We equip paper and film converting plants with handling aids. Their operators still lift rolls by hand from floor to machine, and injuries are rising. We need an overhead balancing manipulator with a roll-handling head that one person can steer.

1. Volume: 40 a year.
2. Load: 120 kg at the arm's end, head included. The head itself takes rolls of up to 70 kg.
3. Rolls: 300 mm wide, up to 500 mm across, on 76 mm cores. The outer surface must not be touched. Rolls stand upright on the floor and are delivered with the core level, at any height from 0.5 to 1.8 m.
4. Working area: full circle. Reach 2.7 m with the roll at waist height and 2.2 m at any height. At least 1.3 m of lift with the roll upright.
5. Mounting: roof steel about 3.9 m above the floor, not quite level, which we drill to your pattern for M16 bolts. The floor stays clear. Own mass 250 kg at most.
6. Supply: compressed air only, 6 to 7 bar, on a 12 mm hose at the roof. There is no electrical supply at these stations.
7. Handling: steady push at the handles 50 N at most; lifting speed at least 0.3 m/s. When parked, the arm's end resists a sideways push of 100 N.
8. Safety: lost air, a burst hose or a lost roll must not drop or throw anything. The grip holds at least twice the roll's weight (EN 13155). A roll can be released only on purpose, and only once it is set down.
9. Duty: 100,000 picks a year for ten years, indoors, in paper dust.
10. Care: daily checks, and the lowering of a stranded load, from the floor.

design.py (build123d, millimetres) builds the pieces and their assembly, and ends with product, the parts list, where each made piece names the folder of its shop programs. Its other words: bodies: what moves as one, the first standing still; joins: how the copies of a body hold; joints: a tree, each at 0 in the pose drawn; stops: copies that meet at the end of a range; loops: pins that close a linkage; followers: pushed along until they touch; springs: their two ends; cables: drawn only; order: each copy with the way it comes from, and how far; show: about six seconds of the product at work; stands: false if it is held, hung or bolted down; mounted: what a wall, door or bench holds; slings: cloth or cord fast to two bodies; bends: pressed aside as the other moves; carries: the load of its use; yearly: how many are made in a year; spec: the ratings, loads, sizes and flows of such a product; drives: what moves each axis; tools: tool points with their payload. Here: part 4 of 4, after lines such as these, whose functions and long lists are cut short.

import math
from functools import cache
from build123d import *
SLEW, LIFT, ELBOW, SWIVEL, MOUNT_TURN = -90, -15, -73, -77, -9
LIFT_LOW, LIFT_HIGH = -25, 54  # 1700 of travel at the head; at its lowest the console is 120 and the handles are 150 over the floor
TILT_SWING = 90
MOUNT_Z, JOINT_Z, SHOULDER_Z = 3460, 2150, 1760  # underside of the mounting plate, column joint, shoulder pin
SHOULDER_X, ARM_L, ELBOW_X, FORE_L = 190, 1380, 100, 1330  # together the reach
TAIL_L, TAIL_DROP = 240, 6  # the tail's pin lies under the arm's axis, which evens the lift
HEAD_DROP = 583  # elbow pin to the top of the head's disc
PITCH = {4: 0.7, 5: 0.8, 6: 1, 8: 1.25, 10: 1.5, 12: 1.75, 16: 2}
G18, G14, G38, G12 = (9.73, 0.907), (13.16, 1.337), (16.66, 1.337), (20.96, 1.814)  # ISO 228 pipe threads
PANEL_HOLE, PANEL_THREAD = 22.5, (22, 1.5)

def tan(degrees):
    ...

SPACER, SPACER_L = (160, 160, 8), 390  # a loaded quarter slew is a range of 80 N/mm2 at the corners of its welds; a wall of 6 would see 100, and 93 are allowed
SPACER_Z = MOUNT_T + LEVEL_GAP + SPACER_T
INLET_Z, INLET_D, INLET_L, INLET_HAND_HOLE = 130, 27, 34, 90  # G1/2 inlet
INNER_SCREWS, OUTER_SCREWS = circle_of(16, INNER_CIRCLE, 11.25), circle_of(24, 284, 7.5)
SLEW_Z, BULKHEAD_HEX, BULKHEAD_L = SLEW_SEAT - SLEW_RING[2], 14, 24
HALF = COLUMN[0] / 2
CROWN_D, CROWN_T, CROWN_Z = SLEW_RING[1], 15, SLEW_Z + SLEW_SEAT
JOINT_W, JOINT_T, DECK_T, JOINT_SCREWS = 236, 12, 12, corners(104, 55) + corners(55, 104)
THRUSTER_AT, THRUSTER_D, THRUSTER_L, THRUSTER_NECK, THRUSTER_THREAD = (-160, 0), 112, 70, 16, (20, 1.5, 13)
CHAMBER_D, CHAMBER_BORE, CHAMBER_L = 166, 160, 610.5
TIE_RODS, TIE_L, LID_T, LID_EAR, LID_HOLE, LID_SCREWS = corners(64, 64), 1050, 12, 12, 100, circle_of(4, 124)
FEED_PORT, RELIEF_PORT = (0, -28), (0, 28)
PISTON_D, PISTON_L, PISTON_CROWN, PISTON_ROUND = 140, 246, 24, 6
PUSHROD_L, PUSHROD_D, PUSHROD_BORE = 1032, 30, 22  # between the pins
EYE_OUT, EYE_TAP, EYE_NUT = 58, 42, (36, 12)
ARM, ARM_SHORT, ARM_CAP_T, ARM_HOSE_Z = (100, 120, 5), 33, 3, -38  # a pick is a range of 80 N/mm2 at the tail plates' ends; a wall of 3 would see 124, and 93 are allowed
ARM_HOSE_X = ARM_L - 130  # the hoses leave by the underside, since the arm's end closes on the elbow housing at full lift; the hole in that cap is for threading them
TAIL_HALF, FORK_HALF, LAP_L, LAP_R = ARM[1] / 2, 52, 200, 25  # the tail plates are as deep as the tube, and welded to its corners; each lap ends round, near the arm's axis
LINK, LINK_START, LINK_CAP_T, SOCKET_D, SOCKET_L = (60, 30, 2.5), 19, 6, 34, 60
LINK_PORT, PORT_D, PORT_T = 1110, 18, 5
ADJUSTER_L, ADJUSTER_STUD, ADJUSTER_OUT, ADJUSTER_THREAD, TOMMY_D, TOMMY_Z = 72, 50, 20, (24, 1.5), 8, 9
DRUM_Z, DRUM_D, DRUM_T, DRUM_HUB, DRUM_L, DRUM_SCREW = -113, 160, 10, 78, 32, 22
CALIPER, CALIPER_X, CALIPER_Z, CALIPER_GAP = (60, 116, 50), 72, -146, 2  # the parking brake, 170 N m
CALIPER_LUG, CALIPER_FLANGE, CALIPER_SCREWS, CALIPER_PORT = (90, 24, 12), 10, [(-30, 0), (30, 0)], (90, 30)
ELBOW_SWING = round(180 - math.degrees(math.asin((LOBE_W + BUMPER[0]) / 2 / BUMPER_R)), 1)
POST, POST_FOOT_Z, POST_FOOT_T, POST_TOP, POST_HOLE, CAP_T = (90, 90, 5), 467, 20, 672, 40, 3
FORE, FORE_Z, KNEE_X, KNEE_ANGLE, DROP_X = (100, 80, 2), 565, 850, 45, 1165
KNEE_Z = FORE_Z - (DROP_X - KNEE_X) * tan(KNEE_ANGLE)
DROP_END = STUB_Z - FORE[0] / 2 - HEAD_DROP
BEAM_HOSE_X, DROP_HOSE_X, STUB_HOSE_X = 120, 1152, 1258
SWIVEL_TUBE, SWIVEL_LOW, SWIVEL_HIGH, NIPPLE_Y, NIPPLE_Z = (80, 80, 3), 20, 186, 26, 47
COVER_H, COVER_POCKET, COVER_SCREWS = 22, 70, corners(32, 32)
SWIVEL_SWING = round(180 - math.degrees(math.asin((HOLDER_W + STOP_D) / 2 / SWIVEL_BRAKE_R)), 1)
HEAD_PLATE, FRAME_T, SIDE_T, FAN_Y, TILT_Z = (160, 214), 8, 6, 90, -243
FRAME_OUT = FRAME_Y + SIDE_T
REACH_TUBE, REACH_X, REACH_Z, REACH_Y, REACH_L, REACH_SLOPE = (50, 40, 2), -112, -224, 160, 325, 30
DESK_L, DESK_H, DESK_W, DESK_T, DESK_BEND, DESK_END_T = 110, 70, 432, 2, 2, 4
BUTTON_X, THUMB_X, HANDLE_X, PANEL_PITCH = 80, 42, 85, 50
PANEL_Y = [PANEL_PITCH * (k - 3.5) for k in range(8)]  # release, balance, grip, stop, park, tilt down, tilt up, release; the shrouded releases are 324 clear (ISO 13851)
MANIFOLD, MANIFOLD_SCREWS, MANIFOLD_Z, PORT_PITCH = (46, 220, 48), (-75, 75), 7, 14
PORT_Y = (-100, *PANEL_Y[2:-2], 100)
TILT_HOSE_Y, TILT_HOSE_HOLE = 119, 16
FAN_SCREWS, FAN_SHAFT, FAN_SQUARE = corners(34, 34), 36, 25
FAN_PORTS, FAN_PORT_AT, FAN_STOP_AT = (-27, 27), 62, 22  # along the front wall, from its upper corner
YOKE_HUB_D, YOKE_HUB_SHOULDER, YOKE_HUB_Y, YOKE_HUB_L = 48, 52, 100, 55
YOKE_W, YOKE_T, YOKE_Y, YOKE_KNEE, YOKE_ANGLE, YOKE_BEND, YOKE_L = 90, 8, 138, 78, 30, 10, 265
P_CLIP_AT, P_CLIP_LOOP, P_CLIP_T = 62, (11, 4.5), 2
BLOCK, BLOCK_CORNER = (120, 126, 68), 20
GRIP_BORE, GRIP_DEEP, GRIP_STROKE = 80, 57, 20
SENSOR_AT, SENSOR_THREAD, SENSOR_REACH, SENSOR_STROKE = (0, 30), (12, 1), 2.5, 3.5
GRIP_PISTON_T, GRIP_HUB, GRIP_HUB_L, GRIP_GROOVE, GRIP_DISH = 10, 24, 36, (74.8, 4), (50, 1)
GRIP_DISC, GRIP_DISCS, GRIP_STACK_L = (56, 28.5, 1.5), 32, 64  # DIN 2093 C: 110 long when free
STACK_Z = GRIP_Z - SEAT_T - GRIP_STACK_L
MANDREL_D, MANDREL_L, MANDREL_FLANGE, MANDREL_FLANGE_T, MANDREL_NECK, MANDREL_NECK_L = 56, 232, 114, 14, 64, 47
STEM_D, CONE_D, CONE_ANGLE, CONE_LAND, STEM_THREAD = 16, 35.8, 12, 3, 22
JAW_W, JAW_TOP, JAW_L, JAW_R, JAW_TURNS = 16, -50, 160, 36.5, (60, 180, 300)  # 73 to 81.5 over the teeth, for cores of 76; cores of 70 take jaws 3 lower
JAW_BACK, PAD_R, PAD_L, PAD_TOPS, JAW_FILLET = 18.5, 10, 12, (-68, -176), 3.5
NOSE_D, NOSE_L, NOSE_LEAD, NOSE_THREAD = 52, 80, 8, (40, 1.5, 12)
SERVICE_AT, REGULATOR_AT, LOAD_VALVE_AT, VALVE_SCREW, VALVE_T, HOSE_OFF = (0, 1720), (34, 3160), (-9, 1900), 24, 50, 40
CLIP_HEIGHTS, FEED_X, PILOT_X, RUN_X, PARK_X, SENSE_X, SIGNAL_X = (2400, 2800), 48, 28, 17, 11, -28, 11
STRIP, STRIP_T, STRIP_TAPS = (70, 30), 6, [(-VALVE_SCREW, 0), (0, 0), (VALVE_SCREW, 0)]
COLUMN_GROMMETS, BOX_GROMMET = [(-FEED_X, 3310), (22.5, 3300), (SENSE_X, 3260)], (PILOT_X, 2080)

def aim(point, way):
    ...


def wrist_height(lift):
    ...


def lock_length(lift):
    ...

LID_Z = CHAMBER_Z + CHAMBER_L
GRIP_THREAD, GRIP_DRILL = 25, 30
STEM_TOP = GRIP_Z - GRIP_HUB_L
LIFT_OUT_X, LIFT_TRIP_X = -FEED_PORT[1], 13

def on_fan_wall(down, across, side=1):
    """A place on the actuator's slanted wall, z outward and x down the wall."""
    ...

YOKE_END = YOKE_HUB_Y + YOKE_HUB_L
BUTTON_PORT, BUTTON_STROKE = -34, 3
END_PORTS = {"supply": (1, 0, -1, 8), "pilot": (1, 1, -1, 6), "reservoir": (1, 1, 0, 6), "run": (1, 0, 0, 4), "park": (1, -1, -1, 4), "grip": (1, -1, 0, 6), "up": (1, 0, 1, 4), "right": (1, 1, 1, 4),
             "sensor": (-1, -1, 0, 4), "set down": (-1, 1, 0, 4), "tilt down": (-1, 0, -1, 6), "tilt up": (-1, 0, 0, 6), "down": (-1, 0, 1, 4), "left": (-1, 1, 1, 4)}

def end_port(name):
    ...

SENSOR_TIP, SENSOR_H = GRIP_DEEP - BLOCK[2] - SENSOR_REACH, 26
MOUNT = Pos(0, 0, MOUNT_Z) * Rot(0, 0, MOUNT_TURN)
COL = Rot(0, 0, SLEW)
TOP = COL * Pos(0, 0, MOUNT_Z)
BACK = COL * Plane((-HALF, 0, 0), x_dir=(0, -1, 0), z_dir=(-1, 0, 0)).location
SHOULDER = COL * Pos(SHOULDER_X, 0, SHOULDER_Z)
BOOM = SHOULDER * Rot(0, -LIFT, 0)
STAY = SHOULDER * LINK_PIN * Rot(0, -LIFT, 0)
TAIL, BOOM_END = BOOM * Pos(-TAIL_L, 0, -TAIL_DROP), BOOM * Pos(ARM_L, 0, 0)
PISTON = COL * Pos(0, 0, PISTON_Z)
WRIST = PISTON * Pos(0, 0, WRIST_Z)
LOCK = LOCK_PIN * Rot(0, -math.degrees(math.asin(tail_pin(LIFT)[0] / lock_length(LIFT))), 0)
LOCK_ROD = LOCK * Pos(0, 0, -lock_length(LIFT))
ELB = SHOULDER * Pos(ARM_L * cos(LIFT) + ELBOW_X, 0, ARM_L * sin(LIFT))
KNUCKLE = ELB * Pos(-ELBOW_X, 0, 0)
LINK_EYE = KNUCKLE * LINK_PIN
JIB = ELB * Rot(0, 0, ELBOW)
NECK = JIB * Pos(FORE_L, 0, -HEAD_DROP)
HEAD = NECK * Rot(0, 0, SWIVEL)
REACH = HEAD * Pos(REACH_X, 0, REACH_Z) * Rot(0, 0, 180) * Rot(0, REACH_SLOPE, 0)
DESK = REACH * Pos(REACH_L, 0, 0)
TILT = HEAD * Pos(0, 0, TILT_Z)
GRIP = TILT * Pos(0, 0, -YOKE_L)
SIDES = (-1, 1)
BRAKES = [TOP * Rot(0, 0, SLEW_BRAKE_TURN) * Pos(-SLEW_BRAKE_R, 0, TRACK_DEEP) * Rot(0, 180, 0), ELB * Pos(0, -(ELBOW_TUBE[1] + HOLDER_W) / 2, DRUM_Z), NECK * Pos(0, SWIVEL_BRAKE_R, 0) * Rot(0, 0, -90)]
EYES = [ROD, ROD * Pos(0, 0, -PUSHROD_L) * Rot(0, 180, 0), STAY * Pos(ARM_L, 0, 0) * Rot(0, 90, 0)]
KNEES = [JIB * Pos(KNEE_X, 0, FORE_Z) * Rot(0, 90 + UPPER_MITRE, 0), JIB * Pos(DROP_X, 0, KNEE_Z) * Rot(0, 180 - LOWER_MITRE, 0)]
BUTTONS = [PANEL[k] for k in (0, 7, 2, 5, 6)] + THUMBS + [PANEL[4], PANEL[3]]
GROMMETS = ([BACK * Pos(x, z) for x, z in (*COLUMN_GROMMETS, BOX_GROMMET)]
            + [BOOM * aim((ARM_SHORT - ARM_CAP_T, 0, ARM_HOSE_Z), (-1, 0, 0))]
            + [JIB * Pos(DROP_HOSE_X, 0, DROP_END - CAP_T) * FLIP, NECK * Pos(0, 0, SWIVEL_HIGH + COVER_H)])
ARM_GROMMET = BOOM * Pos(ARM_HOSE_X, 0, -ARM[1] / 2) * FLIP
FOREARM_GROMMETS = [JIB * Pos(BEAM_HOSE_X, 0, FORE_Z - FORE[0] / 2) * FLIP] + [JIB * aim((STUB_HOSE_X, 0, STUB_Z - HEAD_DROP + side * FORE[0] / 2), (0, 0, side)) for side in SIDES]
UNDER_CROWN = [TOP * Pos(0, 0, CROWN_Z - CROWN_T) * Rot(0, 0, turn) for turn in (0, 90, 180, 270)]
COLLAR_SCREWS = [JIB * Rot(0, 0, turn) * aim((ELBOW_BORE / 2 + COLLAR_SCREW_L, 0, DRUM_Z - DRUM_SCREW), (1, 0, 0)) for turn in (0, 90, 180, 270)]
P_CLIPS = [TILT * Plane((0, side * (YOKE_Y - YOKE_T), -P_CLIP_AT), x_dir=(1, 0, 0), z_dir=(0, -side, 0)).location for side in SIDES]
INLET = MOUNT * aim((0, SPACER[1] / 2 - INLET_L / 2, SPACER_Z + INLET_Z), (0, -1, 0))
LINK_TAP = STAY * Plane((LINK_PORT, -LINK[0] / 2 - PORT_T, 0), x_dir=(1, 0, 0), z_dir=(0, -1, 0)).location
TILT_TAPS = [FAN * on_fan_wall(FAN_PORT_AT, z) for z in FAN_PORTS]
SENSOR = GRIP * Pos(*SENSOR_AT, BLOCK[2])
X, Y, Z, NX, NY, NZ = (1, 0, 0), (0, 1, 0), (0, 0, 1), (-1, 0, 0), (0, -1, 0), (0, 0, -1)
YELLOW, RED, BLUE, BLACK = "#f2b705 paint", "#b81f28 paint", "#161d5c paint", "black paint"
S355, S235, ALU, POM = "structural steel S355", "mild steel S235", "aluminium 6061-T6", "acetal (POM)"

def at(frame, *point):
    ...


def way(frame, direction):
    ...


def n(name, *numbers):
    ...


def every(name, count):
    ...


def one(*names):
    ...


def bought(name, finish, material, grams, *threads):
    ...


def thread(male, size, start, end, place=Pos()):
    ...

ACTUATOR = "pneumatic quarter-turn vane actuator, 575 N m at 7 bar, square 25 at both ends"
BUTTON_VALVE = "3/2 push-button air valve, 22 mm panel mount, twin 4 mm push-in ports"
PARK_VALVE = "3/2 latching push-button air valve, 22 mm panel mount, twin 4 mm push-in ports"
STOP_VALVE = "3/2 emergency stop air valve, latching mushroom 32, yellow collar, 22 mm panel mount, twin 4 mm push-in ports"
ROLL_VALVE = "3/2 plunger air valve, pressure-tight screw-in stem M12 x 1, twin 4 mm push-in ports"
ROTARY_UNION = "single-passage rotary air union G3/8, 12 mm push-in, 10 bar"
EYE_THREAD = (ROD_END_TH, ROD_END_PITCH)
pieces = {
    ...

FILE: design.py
    "Arm grommet": bought("slim rubber grommet, hole 30, bore 24, wall 5", "black rubber", "rubber", 3.8),
    "Forearm grommet": bought("slim rubber grommet, hole 30, bore 24, wall 2", "black rubber", "rubber", 2.6),
    "Post grommet": bought("slim rubber grommet, hole 40, bore 32, wall 5", "black rubber", "rubber", 5.5),
    "Outrigger grommet": bought("slim rubber grommet, hole 16, bore 13, wall 2", "black rubber", "rubber", 0.9),
    "Blind grommet": bought("slim blind rubber grommet, hole 40, wall 3", "#f2b705 plastic", "rubber", 5.5),
    "Inlet socket": bought("weld socket G1/2 x 34", BLUE, S235, 60, thread(False, G12, 0, INLET_L)),
    "Inlet fitting": bought("push-in pneumatic fitting G1/2, 12 mm tube, straight, 10 bar", "nickel", "brass", 45, thread(True, G12, 0, -9)),
    "Reservoir fitting": bought("push-in elbow M5, 6 mm tube, 10 bar", "black plastic", "brass", 7, thread(True, (5, 0.8), 0, -4)),
    "Grip fitting": bought("push-in elbow G1/8, 6 mm tube, 10 bar", "black plastic", "brass", 13, thread(True, G18, 0, -6)),
    "Tilt throttle": bought("push-in elbow with exhaust throttle G1/4, 6 mm tube, 10 bar", "black plastic", "brass", 25, thread(True, G14, 0, -7)),
    "Bulkhead fitting": bought("push-in bulkhead fitting M22 x 1.5, 12 mm tube to G3/8 female, 10 bar", "nickel", "brass", 90, thread(True, PANEL_THREAD, 0, BULKHEAD_L), thread(False, G38, -BULKHEAD_HEX, -1)),
    "Rotary union stem": bought(ROTARY_UNION, "nickel", "brass", 62, thread(True, G38, 0, 12)),
    "Rotary union body": bought(ROTARY_UNION, "aluminium", "aluminium", 60),
    "Service unit": bought("air service unit G3/8: non-return valve, lockable shut-off valve, filter regulator 7 bar with gauge, mist separator", "grey plastic", "aluminium", 850),
    "Lift regulator": bought("pilot-operated precision air regulator, 0.1 to 7 bar, 1:1, with a trip valve that shuts under 5.5 bar of supply", "aluminium", "aluminium", 520),
    "Blocking valve": bought("air-piloted blocking valve G3/8, normally closed, shuts under 2.6 bar at its inlet, flow limiter each way, 10 bar", "aluminium", "aluminium", 130, thread(True, G38, 0, -9)),
    "Relief valve": bought("relief valve G1/4, 7.5 bar, with a 6 mm push-in gauge port behind a 1 mm orifice", "brass", "brass", 60, thread(True, G14, 0, -8)),
    "Load valve": bought("3/2 pressure-sensing air valve, sealed at 3.28 bar, 1 s delay, with gauge and lockable hand bleed valve", "aluminium", "aluminium", 420),
    "Hose holder": bought("tube holder strip for 4, 6 and 12 mm tube", "black plastic", "PA6", 40),
    "Valve manifold": bought("manifold with air-piloted valves: 5/3 tilt valve with pilot check valves, interlocked two-hand release, load selector, hold-to-run lift with limiter at 6 bar, stop and park",
                             "aluminium", "aluminium", 1000, *[thread(False, (5, 0.8), 0, -12, aim((0, y, MANIFOLD_Z), NX)) for y in MANIFOLD_SCREWS]),
    **{name: bought(label, finish, "PA6", 38, thread(True, PANEL_THREAD, 0, -14))
       for name, label, finish in (("Button valve", BUTTON_VALVE, "black plastic"), ("Park valve", PARK_VALVE, "black plastic"), ("Stop valve", STOP_VALVE, "yellow plastic"))},
    **{name: bought(BUTTON_VALVE, f"{colour} plastic", "PA6", 6) for name, colour in (("Release button", "black"), ("Grip button", "orange"), ("Tilt button", "white"), ("Lift button", "black"))},
    "Park button": bought(PARK_VALVE, "black plastic", "PA6", 6),
    "Stop button": bought(STOP_VALVE, "red plastic", "PA6", 14),
    "Balance regulator": bought("miniature precision air regulator, 22 mm panel mount, 0.1 to 3.5 bar, key-locked knob", "black plastic", "aluminium", 70, thread(True, PANEL_THREAD, 0, -14)),
    **{name: bought("panel nut M22 x 1.5, 27 across flats", "nickel", "brass", 6, thread(False, PANEL_THREAD, 0, 3)) for name in ("Panel nut", "Bulkhead nut")},
    "Handle": bought("cylindrical handle 22 x 112 with M10 stud", "black plastic", "PA6-GF30", 95, thread(True, (10, 1.5), 0, -16)),
    "Tilt actuator case": bought(ACTUATOR, "#c9a312 paint", "aluminium", 6200, *[thread(False, (10, 1.5), 0, -22, aim((x, y, side * FAN_Y), (0, 0, side))) for side in SIDES for x, y in FAN_SCREWS],
                                 *[thread(False, G14, 0, -9, on_fan_wall(FAN_PORT_AT, z)) for z in FAN_PORTS]),
    "Tilt actuator vane": bought(ACTUATOR, "zinc steel", "steel", 3300, *[thread(False, (8, 1.25), -0.5, -22, aim((0, 0, side * YOKE_END), (0, 0, side))) for side in SIDES]),
    "Roll sensor": bought(ROLL_VALVE, "nickel", "brass", 40, thread(True, SENSOR_THREAD, 0, SENSOR_TIP + SENSOR_STROKE)),
    "Sensor plunger": bought(ROLL_VALVE, "stainless steel", "stainless steel", 2),
}
pieces["Column crown"]["threads"] = [thread(False, THRUSTER_THREAD, 0, CROWN_T, Pos(*THRUSTER_AT))]
pieces["Shoulder deck"]["threads"] = [thread(False, (d, PITCH[d]), 0, DECK_T, Pos(x, y)) for d, places in ((10, JOINT_SCREWS), (8, TIE_RODS)) for x, y in places]
pieces["Pushrod"]["threads"] = [thread(False, EYE_THREAD, z, z + EYE_TAP) for z in (0, PUSHROD_L - 2 * EYE_OUT - EYE_TAP)]
pieces["Link socket"]["threads"] = [thread(False, ADJUSTER_THREAD, SOCKET_L - EYE_TAP, SOCKET_L)]
pieces["Link adjuster"]["threads"] = [thread(True, ADJUSTER_THREAD, -ADJUSTER_STUD, -3), thread(False, EYE_THREAD, ADJUSTER_L - EYE_TAP, ADJUSTER_L)]
pieces["Cone rod"]["threads"] = [thread(True, (12, 1.75), STEM_TOP + 4, STEM_TOP + STEM_THREAD)]
pieces["Grip piston"]["threads"] = [thread(False, (12, 1.75), -GRIP_HUB_L, GRIP_THREAD - GRIP_HUB_L)]
pieces["Nose"]["threads"] = [thread(True, NOSE_THREAD, 3, NOSE_THREAD[2])]
pieces["Mandrel"]["threads"] = [thread(False, NOSE_THREAD, -MANDREL_L, NOSE_THREAD[2] + 2 - MANDREL_L)]


def brake(k):
    return [f"Brake {part}-{k}" for part in ("holder", "puck", "spring", "screw")]


def pivot(k):
    return n("Keeper", 2 * k - 1, 2 * k) + n("Keeper screw", 2 * k - 1, 2 * k)


PLATE_SCREWS = every("Slew screw", len(INNER_SCREWS))
CROWN_SCREWS = every("Slew screw", len(INNER_SCREWS + OUTER_SCREWS))[len(INNER_SCREWS):]
bodies = {
    "mount": one("Mounting plate"),
    "column": one("Rotary union body", "Slew outer ring", "Column tube", "Column crown", "Column flange", "Shoulder deck", "Shoulder tube", "Shoulder cap", "Edge guard", "Chamber foot", "Chamber", "Chamber lid",
                  "Bellows plug", "Blocking valve", "Relief valve", "Bellows clamp", "Bellows", "Service unit", "Lift regulator", "Load valve", "Hatch ring", "Hatch cover")
    + one("Brake shoe", "Brake lining", "Brake thruster", "Lock pin") + every("Shoe screw", 2) + every("Lock lug", 2) + n("Circlip", 5, 6) + every("Crown doubler", 8)
    + CROWN_SCREWS + every("Hatch screw", 4) + every("Tapping strip", 5) + every("Blind grommet", 3) + every("Column dowel", 2) + every("Cheek boss", 4) + every("Foot nut", 4)
    + every("Column screw", 8) + brake(1) + every("Shoulder cheek", 2) + every("Lid screw", 4) + every("Tie rod", 4)
    + every("Tie nut", 4) + every("Lift buffer", 2) + every("Shoulder pin", 2) + pivot(1) + pivot(2) + every("Valve screw", 6) + every("Hose holder", 2) + every("Holder screw", 2) + every("Grommet", 4),
    "arm": one("Arm tube", "Shoulder hub", "Elbow hub", "Shoulder sleeve", "Elbow sleeve", "Pin boss", "Lock boss", "Eye spacer") + every("Arm cap", 2) + every("Tail plate", 2) + every("Fork plate", 2)
    + every("Circlip", 2) + n("Eye pin", 2) + n("Rod end ball", 2) + n("Needle bearing", 1, 2, 5, 6) + n("Thrust washer", 1, 2, 5, 6) + n("Grommet", 5) + one("Arm grommet"),
    "link": one("Link tube", "Link cap", "Link socket", "Link adjuster", "Adjuster nut", "Link port", "Reservoir fitting") + n("Shoulder hub", 2) + n("Shoulder sleeve", 2) + n("Needle bearing", 3, 4)
    + n("Thrust washer", 3, 4) + n("Rod end", 3) + n("Rod end nut", 3),
    "piston": one("Lift piston", "Piston guide", "Bellows retainer", "Eye pin", "Rod end ball") + every("Wrist spacer", 2) + every("Retainer screw", 4),
    "pushrod": one("Pushrod") + every("Rod end", 2) + every("Rod end nut", 2),
    "lock": one("Lift lock case"),
    "lock rod": one("Lift lock rod"),
    "elbow housing": one("Elbow tube", "Elbow pin", "Stop ear", "Elbow bumper", "Bumper screw", "Caliper lug", "Brake caliper") + every("Caliper screw", 2) + every("Elbow block", 2) + every("Elbow cheek", 2)
    + n("Cheek boss", 5, 6) + every("Elbow bearing outer ring", 2) + brake(2) + pivot(3) + n("Pin boss", 2, 3) + n("Circlip", 3, 4) + n("Eye pin", 3) + n("Rod end ball", 3),
    "forearm": one("Elbow spindle", "Elbow nut", "Elbow disc", "Post foot", "Post tube", "Post cap", "Post grommet", "Forearm beam", "Forearm slope", "Drop tube", "Drop cap", "Forearm stub", "Swivel tube",
                   "Swivel cover") + every("Elbow bearing inner ring", 2) + every("Collar screw", 4) + every("Swivel block", 2) + every("Swivel bearing cup", 2)
    + every("Cover screw", 4) + every("Forearm gusset", 2) + every("Knee plate", 2) + brake(3) + n("Grommet", 6, 7) + every("Forearm grommet", 3) + every("Grease nipple", 2),
    "head": one("Head spindle", "Swivel nut", "Head disc", "Stop screw", "Swivel bumper", "Head plate", "Console", "Console tray", "Valve manifold", "Park valve", "Stop valve", "Balance regulator", "Tilt actuator case")
    + every("Swivel bearing cone", 2) + every("Swivel grease shield", 2) + every("Tool screw", 6) + every("Side plate", 2) + every("Outrigger", 2) + every("Console arm", 2) + every("Console end", 2)
    + every("Tray screw", 4) + every("Tray nut", 4) + every("Manifold screw", 2) + every("Button valve", 7) + every("Panel nut", 10) + every("Handle", 2) + every("Handle nut", 2) + every("Ring handle half", 2)
    + every("Ring standoff", 4) + every("Ring screw", 4) + every("Actuator screw", 8) + every("Actuator shim", 2) + every("Tilt throttle", 2) + every("Outrigger grommet", 2),
    "yoke": one("Tilt actuator vane", "Grip cylinder", "Grip fitting", "Grip spring", "Spring seat", "Mandrel", "Nose", "Roll sensor") + every("Yoke arm", 2) + every("Yoke hub", 2) + pivot(4)
    + every("Yoke screw", 8) + every("Mandrel screw", 4) + every("Garter ring", 2) + every("Hose clip", 2) + every("Clip screw", 2),
    "cone": one("Grip piston", "Piston seal", "Spring guide", "Cone rod"),
    **{f"jaw {k}": n("Jaw", k) for k in (1, 2, 3)},
    "plunger": one("Sensor plunger"),
}
CONTROLS = dict(zip(("release left", "release right", "grip button", "tilt button", "tilt up button", "down button", "up button", "park button", "stop button"),
                    every("Release button", 2) + one("Grip button") + every("Tilt button", 2) + every("Lift button", 2) + one("Park button", "Stop button")))
VALVES = every("Button valve", 7) + one("Park valve", "Stop valve")
bodies.update({name: [copy] for name, copy in CONTROLS.items()})


def joined(how, first, *others):
    return [[first, other, how] for group in others for other in group]


# Welds are MIG fillets, and TIG butts at the mitres and the ring; those of the link are tested airtight. The head disc is welded to its spindle on the upper side only.
# The flares between a tube's corners and its gussets, doublers, tail or fork plates are filled flush. The forearm's tubes are TIG-welded to the knee plates through their whole wall, with a fillet of 2 on top.
# The post foot has a throat of 5 round the elbow spindle above and below: each pick is a range of 24 N/mm2 there. A draw wire is laid in every tube before it is closed.
# Every thread that carries load and has no lock nut goes in with medium thread locker, and every air fitting with sealant. Needle bearings and rod ends are packed with grease.
joins = [
    *joined("weld", "Spacer tube-1", one("Roof plate", "Spacer foot", "Inlet socket")),
    *joined("weld", "Column tube-1", one("Column crown", "Column flange", "Hatch ring"), n("Tapping strip", 2, 4, 5), every("Crown doubler", 8)),
    *joined("weld", "Column crown-1", one("Brake holder"), every("Crown doubler", 8)),
    *joined("weld", "Shoulder tube-1", one("Shoulder deck"), n("Tapping strip", 1, 3), every("Shoulder cheek", 2)),
    *joined("weld", "Shoulder deck-1", every("Shoulder cheek", 2), every("Lock lug", 2)),
    *[[cheek_name, f"Cheek boss-{k}", "weld"] for k, cheek_name in enumerate(2 * every("Shoulder cheek", 2) + every("Elbow cheek", 2), 1)],
    *joined("weld", "Arm tube-1", every("Arm cap", 2), every("Tail plate", 2), every("Fork plate", 2)),
    *joined("weld", "Shoulder hub-1", every("Tail plate", 2)),
    *joined("weld", "Elbow hub-1", every("Fork plate", 2)),
    ["Tail plate-1", "Pin boss-1", "weld"], ["Tail plate-2", "Lock boss-1", "weld"],
    *joined("weld", "Link tube-1", n("Shoulder hub", 2), one("Link cap", "Link port")),
    *joined("weld", "Link cap-1", one("Link socket")),
    *joined("weld", "Elbow tube-1", every("Elbow block", 2), every("Elbow cheek", 2)),
    *joined("weld", "Elbow block-1", one("Stop ear"), every("Elbow cheek", 2)),
    *joined("weld", "Elbow block-2", n("Brake holder", 2), one("Caliper lug")),
    *[[f"Elbow cheek-{k}", f"Pin boss-{k + 1}", "weld"] for k in (1, 2)],
    *joined("weld", "Post foot-1", one("Elbow spindle", "Post tube")),
    *joined("weld", "Post tube-1", one("Forearm beam"), every("Forearm gusset", 2)),
    *joined("weld", "Forearm beam-1", every("Forearm gusset", 2)),
    *joined("weld", "Knee plate-1", one("Forearm beam", "Forearm slope")),
    *joined("weld", "Knee plate-2", one("Forearm slope", "Drop tube")),
    *joined("weld", "Drop tube-1", one("Drop cap", "Forearm stub")),
    *joined("weld", "Swivel tube-1", one("Forearm stub"), every("Swivel block", 2)),
    *joined("weld", "Brake holder-3", n("Swivel block", 2)),
    *joined("weld", "Head spindle-1", one("Head disc")),
    *joined("weld", "Head plate-1", every("Side plate", 2)),
    *[[f"Outrigger-{k}", other, "weld"] for k in (1, 2) for other in (f"Side plate-{3 - k}", f"Console arm-{k}")],
    *joined("weld", "Console-1", every("Console arm", 2), every("Console end", 2)),
    ["Ring handle half-1", "Ring handle half-2", "weld"],
    *[[f"Yoke arm-{k}", f"Yoke hub-{k}", "weld"] for k in (1, 2)],
    *joined("press", "Shoulder deck-1", every("Column dowel", 2)),
    *[[f"{block}-{k}", f"{outer}-{k}", "press"] for block, outer in (("Elbow block", "Elbow bearing outer ring"), ("Swivel block", "Swivel bearing cup")) for k in (1, 2)],
    *joined("press", "Elbow spindle-1", one("Elbow bearing inner ring")),
    *joined("press", "Head spindle-1", every("Swivel bearing cone", 2)),
    *[[hub_name, f"{name}-{2 * k + side}", "press"] for k, hub_name in enumerate(every("Shoulder hub", 2) + one("Elbow hub")) for side in (1, 2) for name in ("Needle bearing", "Thrust washer")],
    ["Post tube-1", "Post cap-1", "press"], ["Shoulder tube-1", "Shoulder cap-1", "press"],
    *joined("press", "Console tray-1", every("Tray nut", 4)),
    ["Lift piston-1", "Piston guide-1", "snap"],
    ["Chamber foot-1", "Lift buffer-1", "glue"], ["Bellows plug-1", "Lift buffer-2", "glue"], ["Stop screw-1", "Swivel bumper-1", "glue"], ["Brake shoe-1", "Brake lining-1", "glue"], ["Shoulder tube-1", "Edge guard-1", "glue"],
    *joined("crimp", "Bellows-1", one("Bellows clamp", "Bellows plug")),
    ["Grip piston-1", "Piston seal-1", "snap"],  # the O-ring is stretched into its groove
    *[[f"Eye pin-{2 + k // 3}", f"Circlip-{k}", "snap"] for k in (1, 2, 3, 4)],
    *joined("snap", "Lock pin-1", n("Circlip", 5, 6)),
]


def joint(name, kind, on, moves, frame, axis, span=None, **more):
    return {"name": name, "type": kind, "on": on, "moves": moves, "at": at(frame), "axis": way(frame, axis), **({"range": [round(v, 2) for v in span]} if span else {}), **more}


LIFT_RANGE = (LIFT_LOW - LIFT, LIFT_HIGH - LIFT)
STROKE = (wrist_height(LIFT) - wrist_height(LIFT_LOW), wrist_height(LIFT) - wrist_height(LIFT_HIGH))
ELBOW_RANGE, SWIVEL_RANGE = (-ELBOW_SWING - ELBOW, ELBOW_SWING - ELBOW), (-SWIVEL_SWING - SWIVEL, SWIVEL_SWING - SWIVEL)
joints = [
    joint("slew", "hinge", "mount", "column", TOP, Z, holds_by=["Brake puck-1", "Mounting plate-1"]),
    joint("lift", "hinge", "column", "arm", SHOULDER, NY, LIFT_RANGE),
    joint("elbow pin", "hinge", "arm", "elbow housing", KNUCKLE, NY),
    joint("link pin", "hinge", "column", "link", STAY, NY),
    joint("piston", "slide", "column", "piston", WRIST, NZ, STROKE),
    joint("wrist pin", "hinge", "piston", "pushrod", WRIST, NY),
    joint("lock pin", "hinge", "column", "lock", LOCK, NY),
    joint("lock rod", "slide", "lock", "lock rod", LOCK_ROD, NZ, [lock_length(end) - lock_length(LIFT) for end in (LIFT_LOW, LIFT_HIGH)]),
    joint("elbow", "hinge", "elbow housing", "forearm", ELB, Z, ELBOW_RANGE, holds_by=["Brake puck-2", "Elbow disc-1"]),
    joint("swivel", "hinge", "forearm", "head", NECK, Z, SWIVEL_RANGE, holds_by=["Brake puck-3", "Head disc-1"]),
    joint("tilt", "hinge", "head", "yoke", TILT, NY, (0, TILT_SWING)),
    joint("grip", "slide", "yoke", "cone", GRIP, Z, (0, GRIP_STROKE)),
    *[joint(f"jaw {k}", "slide", "yoke", f"jaw {k}", GRIP * Rot(0, 0, turn) * Pos(JAW_BACK, 0, JAW_TOP - JAW_L / 2), X, (0, GRIP_STROKE * tan(CONE_ANGLE))) for k, turn in enumerate(JAW_TURNS, 1)],
    joint("plunger", "slide", "yoke", "plunger", SENSOR, Z, (0, SENSOR_STROKE)),
    *[joint(name, "slide", "head", name, place, NZ, (0, BUTTON_STROKE)) for name, place in zip(CONTROLS, BUTTONS)],
]


def put(copies, frame=None, direction=Z, travel=60):
    return {"put": copies, "from": way(frame, direction), "travel": travel} if frame else {"put": copies}


def threaded_in(copies, frame, *moves):
    """Several straight moves, from its place outward."""
    return {"put": copies, "path": [[round(v * Vector(move).length, 3) for v in way(frame, move)] for move in moves]}


def from_both_sides(name, first, frame, travel, count=1):
    """The copies on the -y side, then as many on the +y side."""
    return [put(n(name, *range(first + k * count, first + (k + 1) * count)), frame, (0, side, 0), travel) for k, side in enumerate(SIDES)]


def group(name, *steps):
    return {"group": name, "steps": list(steps)}


def bearing(axis, k, frame, direction, travel=60):
    return put([f"{axis} bearing {part}-{k}" for part in (("cup", "cone") if axis == "Swivel" else ("outer ring", "inner ring"))], frame, direction, travel)


def drag_brake(k):
    return [put([copy], BRAKES[k - 1], Z, 56) for copy in brake(k)[1:]]


def needles(k, frame):
    first, second = from_both_sides("Needle bearing", 2 * k - 1, frame, 30)
    return [first, put(n("Shoulder sleeve", k) if k < 3 else one("Elbow sleeve"), frame, Y, 160), second] + from_both_sides("Thrust washer", 2 * k - 1, frame, 10)


def keepers(k, frame):
    return from_both_sides("Keeper", 2 * k - 1, frame, 10) + from_both_sides("Keeper screw", 2 * k - 1, frame, 25)


def rod_end_in(k):
    return [group(f"rod end {k}", put([f"Rod end-{k}", f"Rod end ball-{k}"]), put(n("Rod end nut", k), EYES[k - 1], NZ, 55)), put([f"@rod end {k}"], EYES[k - 1], Z, 45)]


def grommets(*numbers):
    return [put(n("Grommet", k), GROMMETS[k - 1], Z, 10) for k in numbers]


BY_SIDE = ((1, 4), (5, 6), (2, 3), (7, 8))  # eight screws round a square
order = [
    group("spacer", put(one("Spacer tube")), put(one("Inlet socket"), INLET, NZ, 30), put(one("Spacer foot"), MOUNT, NZ), put(one("Roof plate"), MOUNT), put(one("Inlet fitting"), INLET, Z, 15),
          *[threaded_in(n(name, k + 1), MOUNT * Rot(0, 0, 90 * k), (0, 0, 45), (60, 0, 0)) for name in ("Levelling nut", "Levelling screw") for k in range(4)]),
    put(["@spacer"]),
    group("slew bearing", put(one("Mounting plate")), put(one("Bulkhead fitting"), MOUNT, NZ, 30), put(one("Bulkhead nut"), MOUNT, Z, 15), put(one("Rotary union stem", "Rotary union body"), MOUNT, NZ, 20),
          put(one("Slew inner ring", "Slew outer ring"), MOUNT, NZ, 80), put(PLATE_SCREWS, MOUNT, NZ, 45)),
    group("shoe", put(one("Brake shoe")), put(one("Brake lining"), COL, Z, 10)),
    group("column", put(one("Column tube")), put(one("Column crown"), COL), put(one("Brake holder"), COL), put(one("Column flange"), COL, NZ), put(one("Hatch ring"), COL, NY, 10),
          *[step for k, place in enumerate(UNDER_CROWN) for step in from_both_sides("Crown doubler", 2 * k + 1, place, 10)],
          put(n("Tapping strip", 2, 4, 5), BACK, Z, 10), put(["@slew bearing"], COL, Z, 80),
          *[threaded_in([CROWN_SCREWS[6 * k + j] for j in range(-3, 3)], COL * Rot(0, 0, 90 * k), (0, 0, -35), (120, 0, 0)) for k in range(4)], *drag_brake(1),
          threaded_in(["@shoe"], COL, (0, 0, -2), (-90, 0, 0)), put(every("Shoe screw", 2), COL, NZ, 40), put(one("Brake thruster"), COL, NZ, 25), put(every("Levelling spacer", 8), COL, Z, 10),
          *grommets(1, 2, 3), put(n("Blind grommet", 3), COL, NY, 10)),
    put(["@column"], COL, NZ), *[threaded_in(n("Mount bolt", *two), MOUNT * Rot(0, 0, 90 * k), (0, 0, 45), (120, 0, 0)) for k, two in enumerate(BY_SIDE)],
    group("arm", put(one("Arm tube")), put(n("Arm cap", 1), BOOM, NX), put(n("Arm cap", 2), BOOM, X), *from_both_sides("Tail plate", 1, COL, 20), *from_both_sides("Fork plate", 1, COL, 20),
          put(n("Shoulder hub", 1), COL, Y, 160), put(one("Elbow hub"), COL, Y, 130), put(one("Pin boss"), COL, NY), put(one("Lock boss"), COL, Y), *needles(1, COL), *needles(3, COL), *grommets(5), put(one("Arm grommet"), ARM_GROMMET, Z, 10)),
    group("link", put(one("Link tube")), put(n("Shoulder hub", 2), STAY, NX), put(one("Link cap"), STAY, X), put(one("Link socket"), STAY, X), put(one("Link port"), LINK_TAP, Z, 10), *needles(2, COL),
          group("adjuster", put(one("Link adjuster")), put(one("Adjuster nut"), STAY, NX, 45)), put(["@adjuster"], STAY, X, 35), *rod_end_in(3),
          put(one("Reservoir fitting"), LINK_TAP, Z, 10)),
    group("pushrod", put(one("Pushrod")), *rod_end_in(1), *rod_end_in(2)),
    group("plug", put(one("Bellows plug")), put(n("Lift buffer", 2), COL, NZ, 20)),
    group("foot", put(one("Chamber foot")), put(n("Lift buffer", 1), COL, Z, 20)),
    group("bellows", put(one("Lift piston")), put(every("Wrist spacer", 2), COL, NZ), put(["@pushrod"], COL, NZ, 80), put(n("Eye pin", 1), COL, Y, 160),
          threaded_in(one("Piston guide"), COL, (0, 0, -400), (-35, 0, 0), (0, 0, -740)),
          put(one("Bellows"), COL, Z, 170), put(one("Bellows retainer"), COL, Z, 120), put(every("Retainer screw", 4), COL, Z, 120), put(one("Bellows clamp"), COL, Z, 30), put(["@plug"], COL),
          put(one("Chamber"), COL, Z, 640), put(one("Chamber lid"), COL), put(every("Lid screw", 4), COL), put(one("Blocking valve", "Relief valve"), COL),
          threaded_in(["@foot"], COL, (0, 0, -400), (-35, 0, 0), (0, 0, -450))),
    group("shoulder", put(one("Shoulder tube")), put(one("Shoulder deck"), COL), *from_both_sides("Shoulder cheek", 1, COL, 20), *from_both_sides("Cheek boss", 1, COL, 20),
          *from_both_sides("Cheek boss", 3, COL, 20), put(n("Tapping strip", 1, 3), BACK, Z, 10), put(every("Lock lug", 2), COL, Z, 20), put(every("Column dowel", 2), COL, Z, 15),
          put(one("Lift lock case", "Lift lock rod"), COL, NZ, 850), put(one("Lock pin"), COL, Y), *from_both_sides("Circlip", 5, COL, 10),
          put(["@arm"], BOOM, X, 330), put(n("Shoulder pin", 1), COL, Y, 210), *keepers(1, COL), put(["@link"], STAY, X, 100), put(n("Shoulder pin", 2), COL, Y, 210), *keepers(2, COL),
          put(every("Tie rod", 4), COL, Z, 20), put(every("Foot nut", 4), COL, Z, 660), put(["@bellows"], COL, Z, 1400), put(every("Tie nut", 4), COL),
          put(one("Eye spacer"), COL, NZ, 320), put(n("Eye pin", 2), COL, NY, 170), *from_both_sides("Circlip", 1, COL, 30), *from_both_sides("Blind grommet", 1, COL, 10),
          *grommets(4)),
    put(["@shoulder"], COL, NZ, 1100),
    *[threaded_in(n("Column screw", *two), COL * Rot(0, 0, 90 * k), (0, 0, 25), (120, 0, 0)) for k, two in enumerate(BY_SIDE)],
    put(one("Service unit", "Lift regulator", "Load valve") + every("Hose holder", 2), BACK), put(every("Valve screw", 6) + every("Holder screw", 2), BACK),
    put(one("Shoulder cap"), COL, NZ, 25), put(one("Edge guard"), COL, NZ, 30),
    put(one("Hatch cover"), COL, NY, 10), put(every("Hatch screw", 4), COL, NY, 10),
    group("elbow housing", put(one("Elbow tube")), put(n("Elbow block", 1), ELB), put(n("Elbow block", 2), ELB, NZ), *from_both_sides("Elbow cheek", 1, ELB, 20), *from_both_sides("Pin boss", 2, ELB, 60),
          *from_both_sides("Cheek boss", 5, ELB, 20), put(n("Brake holder", 2), ELB, NY), put(one("Stop ear"), ELB, NX), put(one("Caliper lug"), ELB, X), bearing("Elbow", 1, ELB, Z),
          put(one("Elbow bumper"), ELB), put(one("Bumper screw"), ELB)),
    put(["@elbow housing"], ELB, X, 120), put(one("Elbow pin"), ELB, Y, 150), *keepers(3, ELB), put(n("Eye pin", 3), ELB, Y, 150), *from_both_sides("Circlip", 3, ELB, 15),
    # The swivel's housing is welded and bored, and the elbow spindle welded and ground, before they join the forearm.
    group("swivel housing", put(one("Swivel tube")), put(n("Swivel block", 1), JIB), put(n("Swivel block", 2), JIB, NZ), put(n("Brake holder", 3), JIB, Y), put(one("Forearm stub"), JIB, NX)),

    group("forearm", put(one("Elbow spindle")), put(one("Post foot"), JIB), put(one("Post tube"), JIB), put(one("Forearm beam"), JIB, X), *from_both_sides("Forearm gusset", 1, JIB, 20),
          put(n("Knee plate", 1), KNEES[0]), put(one("Forearm slope"), JIB, X), put(n("Knee plate", 2), KNEES[1]), put(one("Drop tube"), JIB, NZ), put(one("Drop cap"), JIB, NZ),
          put(["@swivel housing"], JIB, X), *grommets(6), threaded_in(one("Post grommet"), JIB, (-30, 0, 0), (0, 0, 140)),
          *[put(n("Forearm grommet", k), place, Z, 10) for k, place in enumerate(FOREARM_GROMMETS, 1)], put(every("Grease nipple", 2), JIB, X, 10), put(one("Post cap"), JIB, Z, 25)),
    put(["@forearm"], ELB, Z, 650), bearing("Elbow", 2, ELB, NZ, 90), put(one("Elbow nut"), ELB, NZ), put(one("Elbow disc"), ELB, NZ),
    *[put(n("Collar screw", k), place, Z, 25) for k, place in enumerate(COLLAR_SCREWS, 1)], *drag_brake(2), put(one("Brake caliper"), ELB, X), put(every("Caliper screw", 2), ELB, X, 25),
    group("head spindle", put(one("Head spindle")), put(one("Head disc"), HEAD, Z, 220), put(one("Stop screw"), HEAD), put(one("Swivel bumper"), HEAD)),
    bearing("Swivel", 2, HEAD, NZ), put(n("Swivel grease shield", 2), HEAD, NZ), put(["@head spindle"], HEAD, NZ, 200), bearing("Swivel", 1, HEAD, Z), put(n("Swivel grease shield", 1), HEAD),
    put(one("Swivel nut"), HEAD), put(one("Swivel cover"), HEAD), put(every("Cover screw", 4), HEAD), *grommets(7), *drag_brake(3),
    group("ring", put(n("Ring handle half", 1)), put(n("Ring handle half", 2), HEAD, NX)),
    group("tray", put(one("Console tray")), put(n("Tray nut", 1, 2), DESK, X, 10), put(n("Tray nut", 3, 4), DESK, NX, 10)),
    group("frame", put(one("Head plate")), put(every("Side plate", 2), HEAD, NZ), *from_both_sides("Outrigger", 1, REACH, 30), put(every("Console arm", 2), REACH, X), put(one("Console"), REACH, X),
          *from_both_sides("Console end", 1, DESK, 20), put(every("Outrigger grommet", 2), REACH, NX, 10), *from_both_sides("Handle", 1, DESK, 20), put(n("Handle nut", 1), DESK, Y, 20),
          put(n("Handle nut", 2), DESK, NY, 20), put(one("Valve manifold"), DESK, NZ, 70), put(every("Manifold screw", 2), DESK, NX, 15),
          *[put([valve, copy], place) for valve, copy, place in zip(VALVES, CONTROLS.values(), BUTTONS)], put(one("Balance regulator"), DESK),
          put(every("Panel nut", 8), DESK, NZ, 70), *[threaded_in(n("Panel nut", k), DESK, (0, -45 * side, 0), (0, 0, -70)) for k, side in zip((9, 10), SIDES)], put(["@tray"], DESK, NZ, 25),
          put(n("Tray screw", 1, 2), DESK, NX, 12), put(n("Tray screw", 3, 4), DESK, X, 12),
          put(["@ring"], HEAD, Z, 180), put(every("Ring standoff", 4), HEAD, NZ, 20), *from_both_sides("Ring screw", 1, HEAD, 80, 2)),
    put(["@frame"], HEAD, NZ, 20), put(every("Tool screw", 6), HEAD, NZ, 25),
    group("actuator", put(one("Tilt actuator case", "Tilt actuator vane")), put(every("Tilt throttle", 2), TILT_TAPS[0], Z, 12)),
    put(["@actuator"], HEAD, NZ, 280), put(every("Actuator shim", 2), HEAD, NZ, 110), *from_both_sides("Actuator screw", 1, HEAD, 30, 4),
    *[group(f"yoke arm {k}", put(n("Yoke hub", k)), put(n("Yoke arm", k), HEAD, (0, side, 0)), put(n("Hose clip", k), P_CLIPS[k - 1], Z, 10), put(n("Clip screw", k), P_CLIPS[k - 1], Z, 10))
      for k, side in enumerate(SIDES, 1)],
    *[put([f"@yoke arm {k}"], HEAD, (0, side, 0)) for k, side in enumerate(SIDES, 1)],
    *keepers(4, HEAD),
    group("grip piston", put(one("Grip piston")), put(one("Piston seal"), GRIP, Z, 10), put(one("Spring guide"), GRIP, NZ, 40)),
    group("mandrel", put(one("Mandrel")), put(one("Cone rod"), GRIP, NZ, 260), put(one("Spring seat"), GRIP, Z, 75), put(one("Grip spring"), GRIP, Z, 70), put(["@grip piston"], GRIP, Z, 95),
          *[put(n("Jaw", k), GRIP * Rot(0, 0, turn), X, 25) for k, turn in enumerate(JAW_TURNS, 1)], {"put": every("Garter ring", 2), "in_place": "opened"}, put(one("Nose"), GRIP, NZ, 20),
          put(one("Grip cylinder"), GRIP), put(every("Mandrel screw", 4), GRIP, Z, 75), put(one("Grip fitting"), GRIP), put(one("Roll sensor", "Sensor plunger"), GRIP, Z, 20)),
    put(["@mandrel"], HEAD, X, 140), *from_both_sides("Yoke screw", 1, HEAD, 30, 4),
]


def via(body, frame, point, direction):
    return [[body, at(frame, *point), way(frame, direction)]]


def bent(body, frame, radius, *points):
    """A run of straights and bends of that radius, from corner to corner."""
    p = [Vector(q) for q in points]
    ways = [(b - a).normalized() for a, b in zip(p, p[1:])]
    run = via(body, frame, p[0], ways[0])
    for corner, come, go in zip(p[1:], ways, ways[1:]):
        leg = radius * tan(come.get_angle(go) / 2)
        run += via(body, frame, corner - come * leg, come) + via(body, frame, corner + go * leg, go)
    return run + via(body, frame, p[-1], ways[-1])


def hose(d, *runs):
    return {"d": d, "finish": "black rubber", "through": [point for run in runs for point in run]}


def abreast(y, off, *points):
    """A run's corners in a link's plane (x, z), moved to y, and by off to the left of the run."""
    p = [Vector(x, y, z) for x, z in points]
    lefts = [(b - a).normalized().rotate(Axis.Y, -90) for a, b in zip(p, p[1:])]
    return [q + (a + b) * off / (1 + a.dot(b)) for q, a, b in zip(p, lefts[:1] + lefts, lefts + lefts[-1:])]


def in_arm(start, in_grommet, y, off=0):
    """From the back of the shoulder, past the pushrod, under the hub, along the arm and out through its underside."""
    front, across, z = HALF - 24 + off, -BOX_GROMMET[0] - in_grommet[0], BOX_GROMMET[1] + in_grommet[1]
    return (bent("column", COL, 30, *start, (OUT, across, z), (front, across, z), (front, y, SHOULDER_Z + 100))
            + bent("arm", BOOM, 30, *abreast(y, off, (0, ARM_HOSE_Z), (LAP_L, ARM_HOSE_Z), (ARM_HOSE_X, 0), (ARM_HOSE_X, -ARM[1] / 2 - 8))))


def under_the_elbow(y, off=0):
    """The end of the loop that hangs free from the arm, and up into the spindle. The way is longest with the arm down, and slack when it is lifted."""
    return bent("elbow housing", ELB, 30 - off, *abreast(y, off, (LOOP_X, LOOP_Z), (0, LOOP_Z), (0, UNDER + 10)))


def up_the_post(y, off=0):
    return bent("forearm", JIB, 35, *abreast(y, off, (0, POST_FOOT_Z), (0, FORE_Z), (KNEE_X / 2, FORE_Z)))


def to_the_console(port, y, off=0):
    """Down the forearm, round the service loop, through the head's spindle and along the console arm on the port's side."""
    loop, arch, x, side = DROP_END - 40, SWIVEL_HIGH + COVER_H + 38 - HEAD_DROP, 2 * off - y, -END_PORTS[port][0]
    return (bent("forearm", JIB, 34 - abs(off), *abreast(y, off, (KNEE_X - 200, FORE_Z), (KNEE_X, FORE_Z), (DROP_HOSE_X, KNEE_Z), (DROP_HOSE_X, loop), (STUB_HOSE_X, loop), (STUB_HOSE_X, arch), (FORE_L, arch),
                                                       (FORE_L, SWIVEL_HIGH - HEAD_DROP)))
            + bent("head", HEAD, 26 - 1.5 * abs(off), (-y, off, 10), (-y, off, -32), (x, side * 36, -32)) + via("head", HEAD, (x - 4, side * 94, -62), (-0.1, side * 0.75, -0.65))
            + via("head", HEAD, (x - 38, side * 128, -112), (-0.75, side * 0.1, -0.6)) + via("head", HEAD, (x - 95, side * 102, -140), (-0.6, -side * 0.65, -0.4))
            + via("head", HEAD, (x - 113, side * 72, -190), NZ) + in_console_arm(port))


def in_console_arm(port, *start):
    """From the side plate, or from the corners given, to a port of the manifold."""
    (side, column, _, tube), (x, y, z) = END_PORTS[port], end_port(port)
    off = column * PORT_PITCH
    lane, end = side * (REACH_Y + off), REACH_L + DESK_T + x
    return bent("head", REACH, max(20, 3.25 * tube), *(start or [(-off, side * (FRAME_OUT + 6), z), (-off, lane, z)]), (end, lane, z), (end, y - side * 4, z))


def over_the_hub(port, *start):
    """Up the yoke's arm, through its clip, and over the hub into the outrigger. The way is longest with the mandrel down, and slack when it is tilted."""
    side, z = END_PORTS[port][0], end_port(port)[2]
    x, y = P_CLIP_LOOP[0], -side * (YOKE_Y - YOKE_T - P_CLIP_LOOP[1])
    return (bent("yoke", GRIP, 20, *start, (x, y, YOKE_L - YOKE_KNEE), (x, y, YOKE_L - P_CLIP_AT + 5)) + via("yoke", TILT, (YOKE_HUB_SHOULDER / 2 + 10, -side * TILT_HOSE_Y, -8), Z)
            + in_console_arm(port, (-REACH_TUBE[0], side * TILT_HOSE_Y, 0), (-14, side * TILT_HOSE_Y, 0), (12, side * (REACH_Y - PORT_PITCH), z)))


def in_console(port, *start):
    side, (x, y, z) = END_PORTS[port][0], end_port(port)
    return hose(4, bent("head", DESK, 13, *start, (DESK_T + x, y + side * 25, z), (DESK_T + x, y - side * 4, z)))


SERVICE_TOP, REGULATOR_LOW, REGULATOR_TOP, LOAD_VALVE_TOP = SERVICE_AT[1] + 32, REGULATOR_AT[1] - 40, REGULATOR_AT[1] + 40, LOAD_VALVE_AT[1] + 40
OUT, (FEED_Z, VALVE_Z, SENSE_Z), UNDER = -HALF - STRIP_T - HOSE_OFF, [z for x, z in COLUMN_GROMMETS], DRUM_Z - DRUM_L
THRUSTER_PORT, PANEL_PORT_Z, THUMB_PORT_Y = MOUNT_Z + CROWN_Z - CROWN_T - THRUSTER_NECK - THRUSTER_L - 4, DESK_H / 2 + BUTTON_PORT, DESK_W / 2 + DESK_END_T + BUTTON_PORT
BUNDLE = 7  # the 4 mm lines lie this far over and under the others
LOOP_X, LOOP_Z = -35, UNDER - 45  # the lowest point of the hoses under the elbow

# Air only, no electrics: 6 to 7 bar from the G1/2 inlet, through the rotary union, to the non-return valve, lockable shut-off, filter regulator and mist separator; 8 mm from there to the manifold.
# Lift: service unit > lift regulator > blocking valve > bellows, 12 mm. The empty head needs 3.03 bar, and 5.3 with a roll of 70 kg. The blocking valve limits the head to 0.4 m/s either way.
#   It is open only while the run line (4 mm) has air, the regulator's trip valve has 5.5 bar of supply (4 mm on to the valve), and its own inlet has 2.6 bar.
#   So a sagging supply, a burst hose, a lost pilot (6 mm) or the stop button shuts the air in the bellows.
# Empty: the selector ties the pilot to the key-locked balance regulator and its reservoir (the link, 6 mm) and keeps the run line on; the head floats, and up and down are dead.
# Held: the selector latches a second after the grip has closed without reaching the roll sensor. The run line then has air only while up or down is pressed: up sends the limiter's
#   6 bar to the pilot, down the balance pressure. Let go, the blocking valve shuts, and the roll floats where it is on the air that is shut in, whatever it weighs.
# Lost load: the lift lock needs no air. It shuts at 0.8 m/s of the head, up or down, stops it within 100 of where it was, and frees itself when the force is off.
#   The grip's piston runs on to the roll sensor, which drops the selector to empty, and the bellows vents to balance pressure.
# Load valve: a 6 mm line brings it the bellows' own pressure, which its gauge shows. Its hand valve lowers a stranded load at 40 mm/s and empties the bellows, from the floor behind the column.
#   Once the bellows has been under 3.28 bar for a second, it passes that air to the set-down line (4 mm); a cut line gives no signal.
# Grip: the release cylinder (6 mm) gets air only with both release buttons down and air in the set-down line; that unlatches the selector. The grip button vents it.
# Tilt: two hold-to-run buttons work a 5/3 valve (two 6 mm); let go, its pilot check valves hold the actuator where it is.
# Park: air (4 mm, through the elbow's caliper to the slew thruster) holds both spring brakes off; the latching button vents it. Stop: it vents that, the run line and the tilt and release valves.
# Buttons and roll sensor have twin 4 mm tube.
cables = [
    hose(12, bent("mount", MOUNT, 38, (0, SPACER[1] / 2 - INLET_L / 2 - 12, SPACER_Z + INLET_Z), (0, 0, SPACER_Z + INLET_Z), (0, 0, BULKHEAD_L - 10))),
    hose(12, bent("column", COL, 38, (0, 0, MOUNT_Z - BULKHEAD_HEX - 46), (0, 0, FEED_Z), (-50, FEED_X, FEED_Z), (OUT, FEED_X, FEED_Z), (OUT, FEED_X, SERVICE_TOP))),
    hose(12, bent("column", COL, 38, (OUT, -FEED_X, SERVICE_TOP), (OUT, -FEED_X, REGULATOR_LOW))),
    hose(12, bent("column", COL, 38, (OUT, -LIFT_OUT_X, REGULATOR_TOP), (OUT, -LIFT_OUT_X, VALVE_Z), (0, -LIFT_OUT_X, VALVE_Z), (0, -LIFT_OUT_X, LID_Z + 52))),
    hose(4, bent("column", COL, 38, (OUT, -LIFT_TRIP_X, REGULATOR_TOP), (OUT, -LIFT_TRIP_X, VALVE_Z), (0, -LIFT_TRIP_X, VALVE_Z), (0, -LIFT_TRIP_X, LID_Z + 48))),
    hose(6, bent("column", COL, 30, (*RELIEF_PORT, LID_Z + 44), (*RELIEF_PORT, SENSE_Z), (OUT, -SENSE_X, SENSE_Z), (OUT, -SENSE_X, LOAD_VALVE_TOP))),
    hose(4, in_arm([(OUT, -SIGNAL_X, LOAD_VALVE_TOP), (OUT, -SIGNAL_X, LOAD_VALVE_TOP + 20), (OUT + 20, -PILOT_X, LOAD_VALVE_TOP + 55), (OUT, -PILOT_X - 9, LOAD_VALVE_TOP + 90)], (7, -6), -5, BUNDLE),
         under_the_elbow(-6, BUNDLE), up_the_post(-6, BUNDLE), to_the_console("set down", -6, BUNDLE)),
    hose(8, in_arm([(OUT, -PILOT_X, SERVICE_TOP)], (0, -4), 5), via("elbow housing", ELB, (-80, 60, -160), (0.45, 0.85, 0.25)), via("elbow housing", ELB, (-55, 80, -30), (0.55, 0.1, 0.8)),
         via("elbow housing", ELB, (66, 68, 85), (0.6, -0.6, 0.45)), via("elbow housing", ELB, (72, -62, 165), (-0.3, -0.7, 0.6)),
         bent("forearm", JIB, 35, (BEAM_HOSE_X, 0, FORE_Z - 70), (BEAM_HOSE_X, 0, FORE_Z), (KNEE_X / 2, 0, FORE_Z)), to_the_console("supply", 0)),
    hose(6, in_arm([(OUT, -PILOT_X, REGULATOR_LOW)], (0, 4), -6), under_the_elbow(8), up_the_post(8), to_the_console("pilot", 8)),
    hose(6, via("link", LINK_TAP, (12, 0, 14), X), via("link", LINK_TAP, (ARM_L - LINK_PORT - 176, 0, 14), X), via("elbow housing", ELB, (-165, -84, 40), (0.2, 0, -1)), via("elbow housing", ELB, (-135, -80, -50), (0.35, 0, -1)),
         under_the_elbow(-8), up_the_post(-8), to_the_console("reservoir", -8)),
    hose(4, in_arm([(OUT, -RUN_X, REGULATOR_LOW), (OUT, -RUN_X, CLIP_HEIGHTS[0] - 50)], (-6, 4), 1, BUNDLE), under_the_elbow(0, BUNDLE), up_the_post(0, BUNDLE), to_the_console("run", 0, BUNDLE)),
    hose(4, bent("elbow housing", ELB, 15, (CALIPER_PORT[0], -CALIPER_PORT[1], CALIPER_Z - 4), (CALIPER_PORT[0], -CALIPER_PORT[1], UNDER - 25), (BUNDLE, 0, UNDER - 25), (BUNDLE, 0, UNDER + 10)),
         up_the_post(0, -BUNDLE), to_the_console("park", 0, -BUNDLE)),
    hose(4, in_arm([(*THRUSTER_AT, THRUSTER_PORT), (*THRUSTER_AT, VALVE_Z), (OUT, PARK_X, REGULATOR_TOP), (OUT, PARK_X, REGULATOR_LOW - 40), (OUT, -PARK_X, CLIP_HEIGHTS[1] + 100),
                    (OUT, -PARK_X, CLIP_HEIGHTS[0] - 50)], (-7, -2), 1, -BUNDLE),
         bent("elbow housing", ELB, 15, (LOOP_X, 0, LOOP_Z - BUNDLE), (*CALIPER_PORT, LOOP_Z - BUNDLE), (*CALIPER_PORT, CALIPER_Z - 4))),
    hose(6, over_the_hub("grip", (0, -12, BLOCK[2] + 14), (0, -58, BLOCK[2] + 14))),
    hose(4, over_the_hub("sensor", (*SENSOR_AT, BLOCK[2] + SENSOR_H - 6), (*SENSOR_AT, BLOCK[2] + SENSOR_H + 16))),
    *[hose(6, bent("head", tap, 20, (12, 0, 14), (40, 0, 14)), via("head", HEAD, (0, y, TILT_Z - drop), (-1, 0.25, 0)), via("head", HEAD, (REACH_X + x, 68, REACH_Z - 36), Z), in_console_arm(port))
      for tap, y, drop, x, port in zip(TILT_TAPS, (32, -10), (76, 92), (0, -9), ("tilt down", "tilt up"))],
    *[hose(4, bent("head", DESK, 15, (BUTTON_X - 6, y, PANEL_PORT_Z), (MANIFOLD[0] - 3, y, PANEL_PORT_Z))) for y in PORT_Y[1:-1]],
    *[hose(4, bent("head", DESK, 15, *[(x, side * y, PANEL_PORT_Z) for x, y in ((BUTTON_X, PANEL_Y[-2] - 6), (BUTTON_X, PORT_Y[-1]), (MANIFOLD[0] - 3, PORT_Y[-1]))])) for side in SIDES],
    *[in_console(port, (BUTTON_X - 6, y, PANEL_PORT_Z), (BUTTON_X - 22, y, PANEL_PORT_Z)) for port, y in (("left", PANEL_Y[0]), ("right", PANEL_Y[-1]))],
    *[in_console(port, (THUMB_X, side * THUMB_PORT_Y, 5), (THUMB_X, side * THUMB_PORT_Y, end_port(port)[2] + 2)) for port, side in zip(("down", "up"), SIDES)],
]

AIR, AIR_MOST = 0.6, 0.7  # N/mm2
LIFT_AREA, GRIP_AREA = math.pi / 4 * ((CHAMBER_BORE + PISTON_D) / 2) ** 2, math.pi / 4 * GRIP_BORE**2

product = {
    "name": "Overhead pneumatic balancing manipulator, 120 kg, with tilting roll mandrel",
    "yearly": 40,
    "pieces": pieces,
    "bodies": bodies,
    "joins": joins,
    "joints": joints,
    "loops": [{"between": ["link", "elbow housing"], "at": at(LINK_EYE), "axis": way(COL, Y)}, {"between": ["pushrod", "arm"], "at": at(TAIL), "axis": way(COL, Y)},
              {"between": ["lock rod", "arm"], "at": at(LOCK_ROD), "axis": way(COL, Y)}],
    "stops": [{"joint": "piston", "at": round(STROKE[0], 2), "between": ["Bellows retainer-1", "Lift buffer-2"]}, {"joint": "piston", "at": round(STROKE[1], 2), "between": ["Lift piston-1", "Lift buffer-1"]},
              *[{"joint": "elbow", "at": end, "between": ["Post foot-1", "Elbow bumper-1"]} for end in ELBOW_RANGE],
              *[{"joint": "swivel", "at": end, "between": ["Swivel bumper-1", "Brake holder-3"]} for end in SWIVEL_RANGE],
              {"joint": "grip", "at": 0, "between": ["Grip piston-1", "Mandrel-1"]}, {"joint": "grip", "at": GRIP_STROKE, "between": ["Grip piston-1", "Grip cylinder-1"]}],
    "followers": [{"joint": f"jaw {k}", "between": [f"Jaw-{k}", "Cone rod-1"], "toward": -1} for k in (1, 2, 3)] + [{"joint": "plunger", "between": ["Sensor plunger-1", "Grip piston-1"], "toward": -1}],
    "bends": [[ring, jaw] for ring in every("Garter ring", 2) for jaw in every("Jaw", 3)],
    "slings": [["Bellows-1", "column", "piston"]],  # a corded air sleeve that is fast to plug and piston, and rolls between them
    "springs": [{"copy": "Grip spring-1", "from": ["yoke", at(GRIP, 0, 0, STACK_Z)], "to": ["cone", at(GRIP, 0, 0, STACK_Z + GRIP_STACK_L)]}],
    # Slew, elbow and swivel are moved by hand. The lift's torque is that with the arm level. The blocking valve shuts its air in, and the lift lock catches it if it runs away.
    "drives": [{"joint": "lift", "by": ["Bellows-1", "Lift piston-1"], "rated": round(AIR * LIFT_AREA * TAIL_L / 1000), "peak": round(AIR_MOST * LIFT_AREA * TAIL_L / 1000), "speed": 17},
               {"joint": "tilt", "by": ["Tilt actuator case-1", "Tilt actuator vane-1"], "rated": 490, "peak": 575, "speed": 25},
               {"joint": "grip", "by": ["Grip cylinder-1", "Grip piston-1"], "rated": round(AIR * GRIP_AREA), "peak": round(AIR_MOST * GRIP_AREA), "speed": 20}],  # air lets go, and the spring grips
    "tools": [{"on": "Mandrel-1", "at": at(GRIP, 0, 0, JAW_TOP - JAW_L / 2), "payload_kg": 70}],  # the gripper's rating; the arm's 120 stand under loads
    "cables": cables,
    "order": order,
    "show": [{"move": {"grip": 7.5}, "seconds": 0.6}, {"move": {"lift": 38}, "seconds": 1.3}, {"move": {"tilt": 90, "swivel": 75}, "seconds": 1.2}, {"move": {"slew": -45, "elbow": 60}, "seconds": 1.4},
             {"move": {"lift": 22}, "seconds": 0.7}, {"move": {"grip": 0}, "seconds": 0.5}, {"move": {"slew": 0, "lift": 0, "elbow": 0, "swivel": 0, "tilt": 0}, "seconds": 1.5}],
    "carries": [{"on": ["Mandrel-1"], "newtons": 690}],
    "stands": False,
    "mounted": ["Roof plate-1"],
    "spec": {"grams": 232000, "loads": [{"on": "Head disc-1", "newtons": 1180, "way": [0, 0, -1]}, {"in": "Chamber-1", "bar": 7}, {"in": "Grip cylinder-1", "bar": 7}, {"in": "Link tube-1", "bar": 7}],
             "flows": [{"of": "air", "bar": 7, "in": at(COL, *FEED_PORT, LID_Z + 50), "out": at(PISTON, 0, 0, PISTON_L + 30), "bore": 8}]},
}
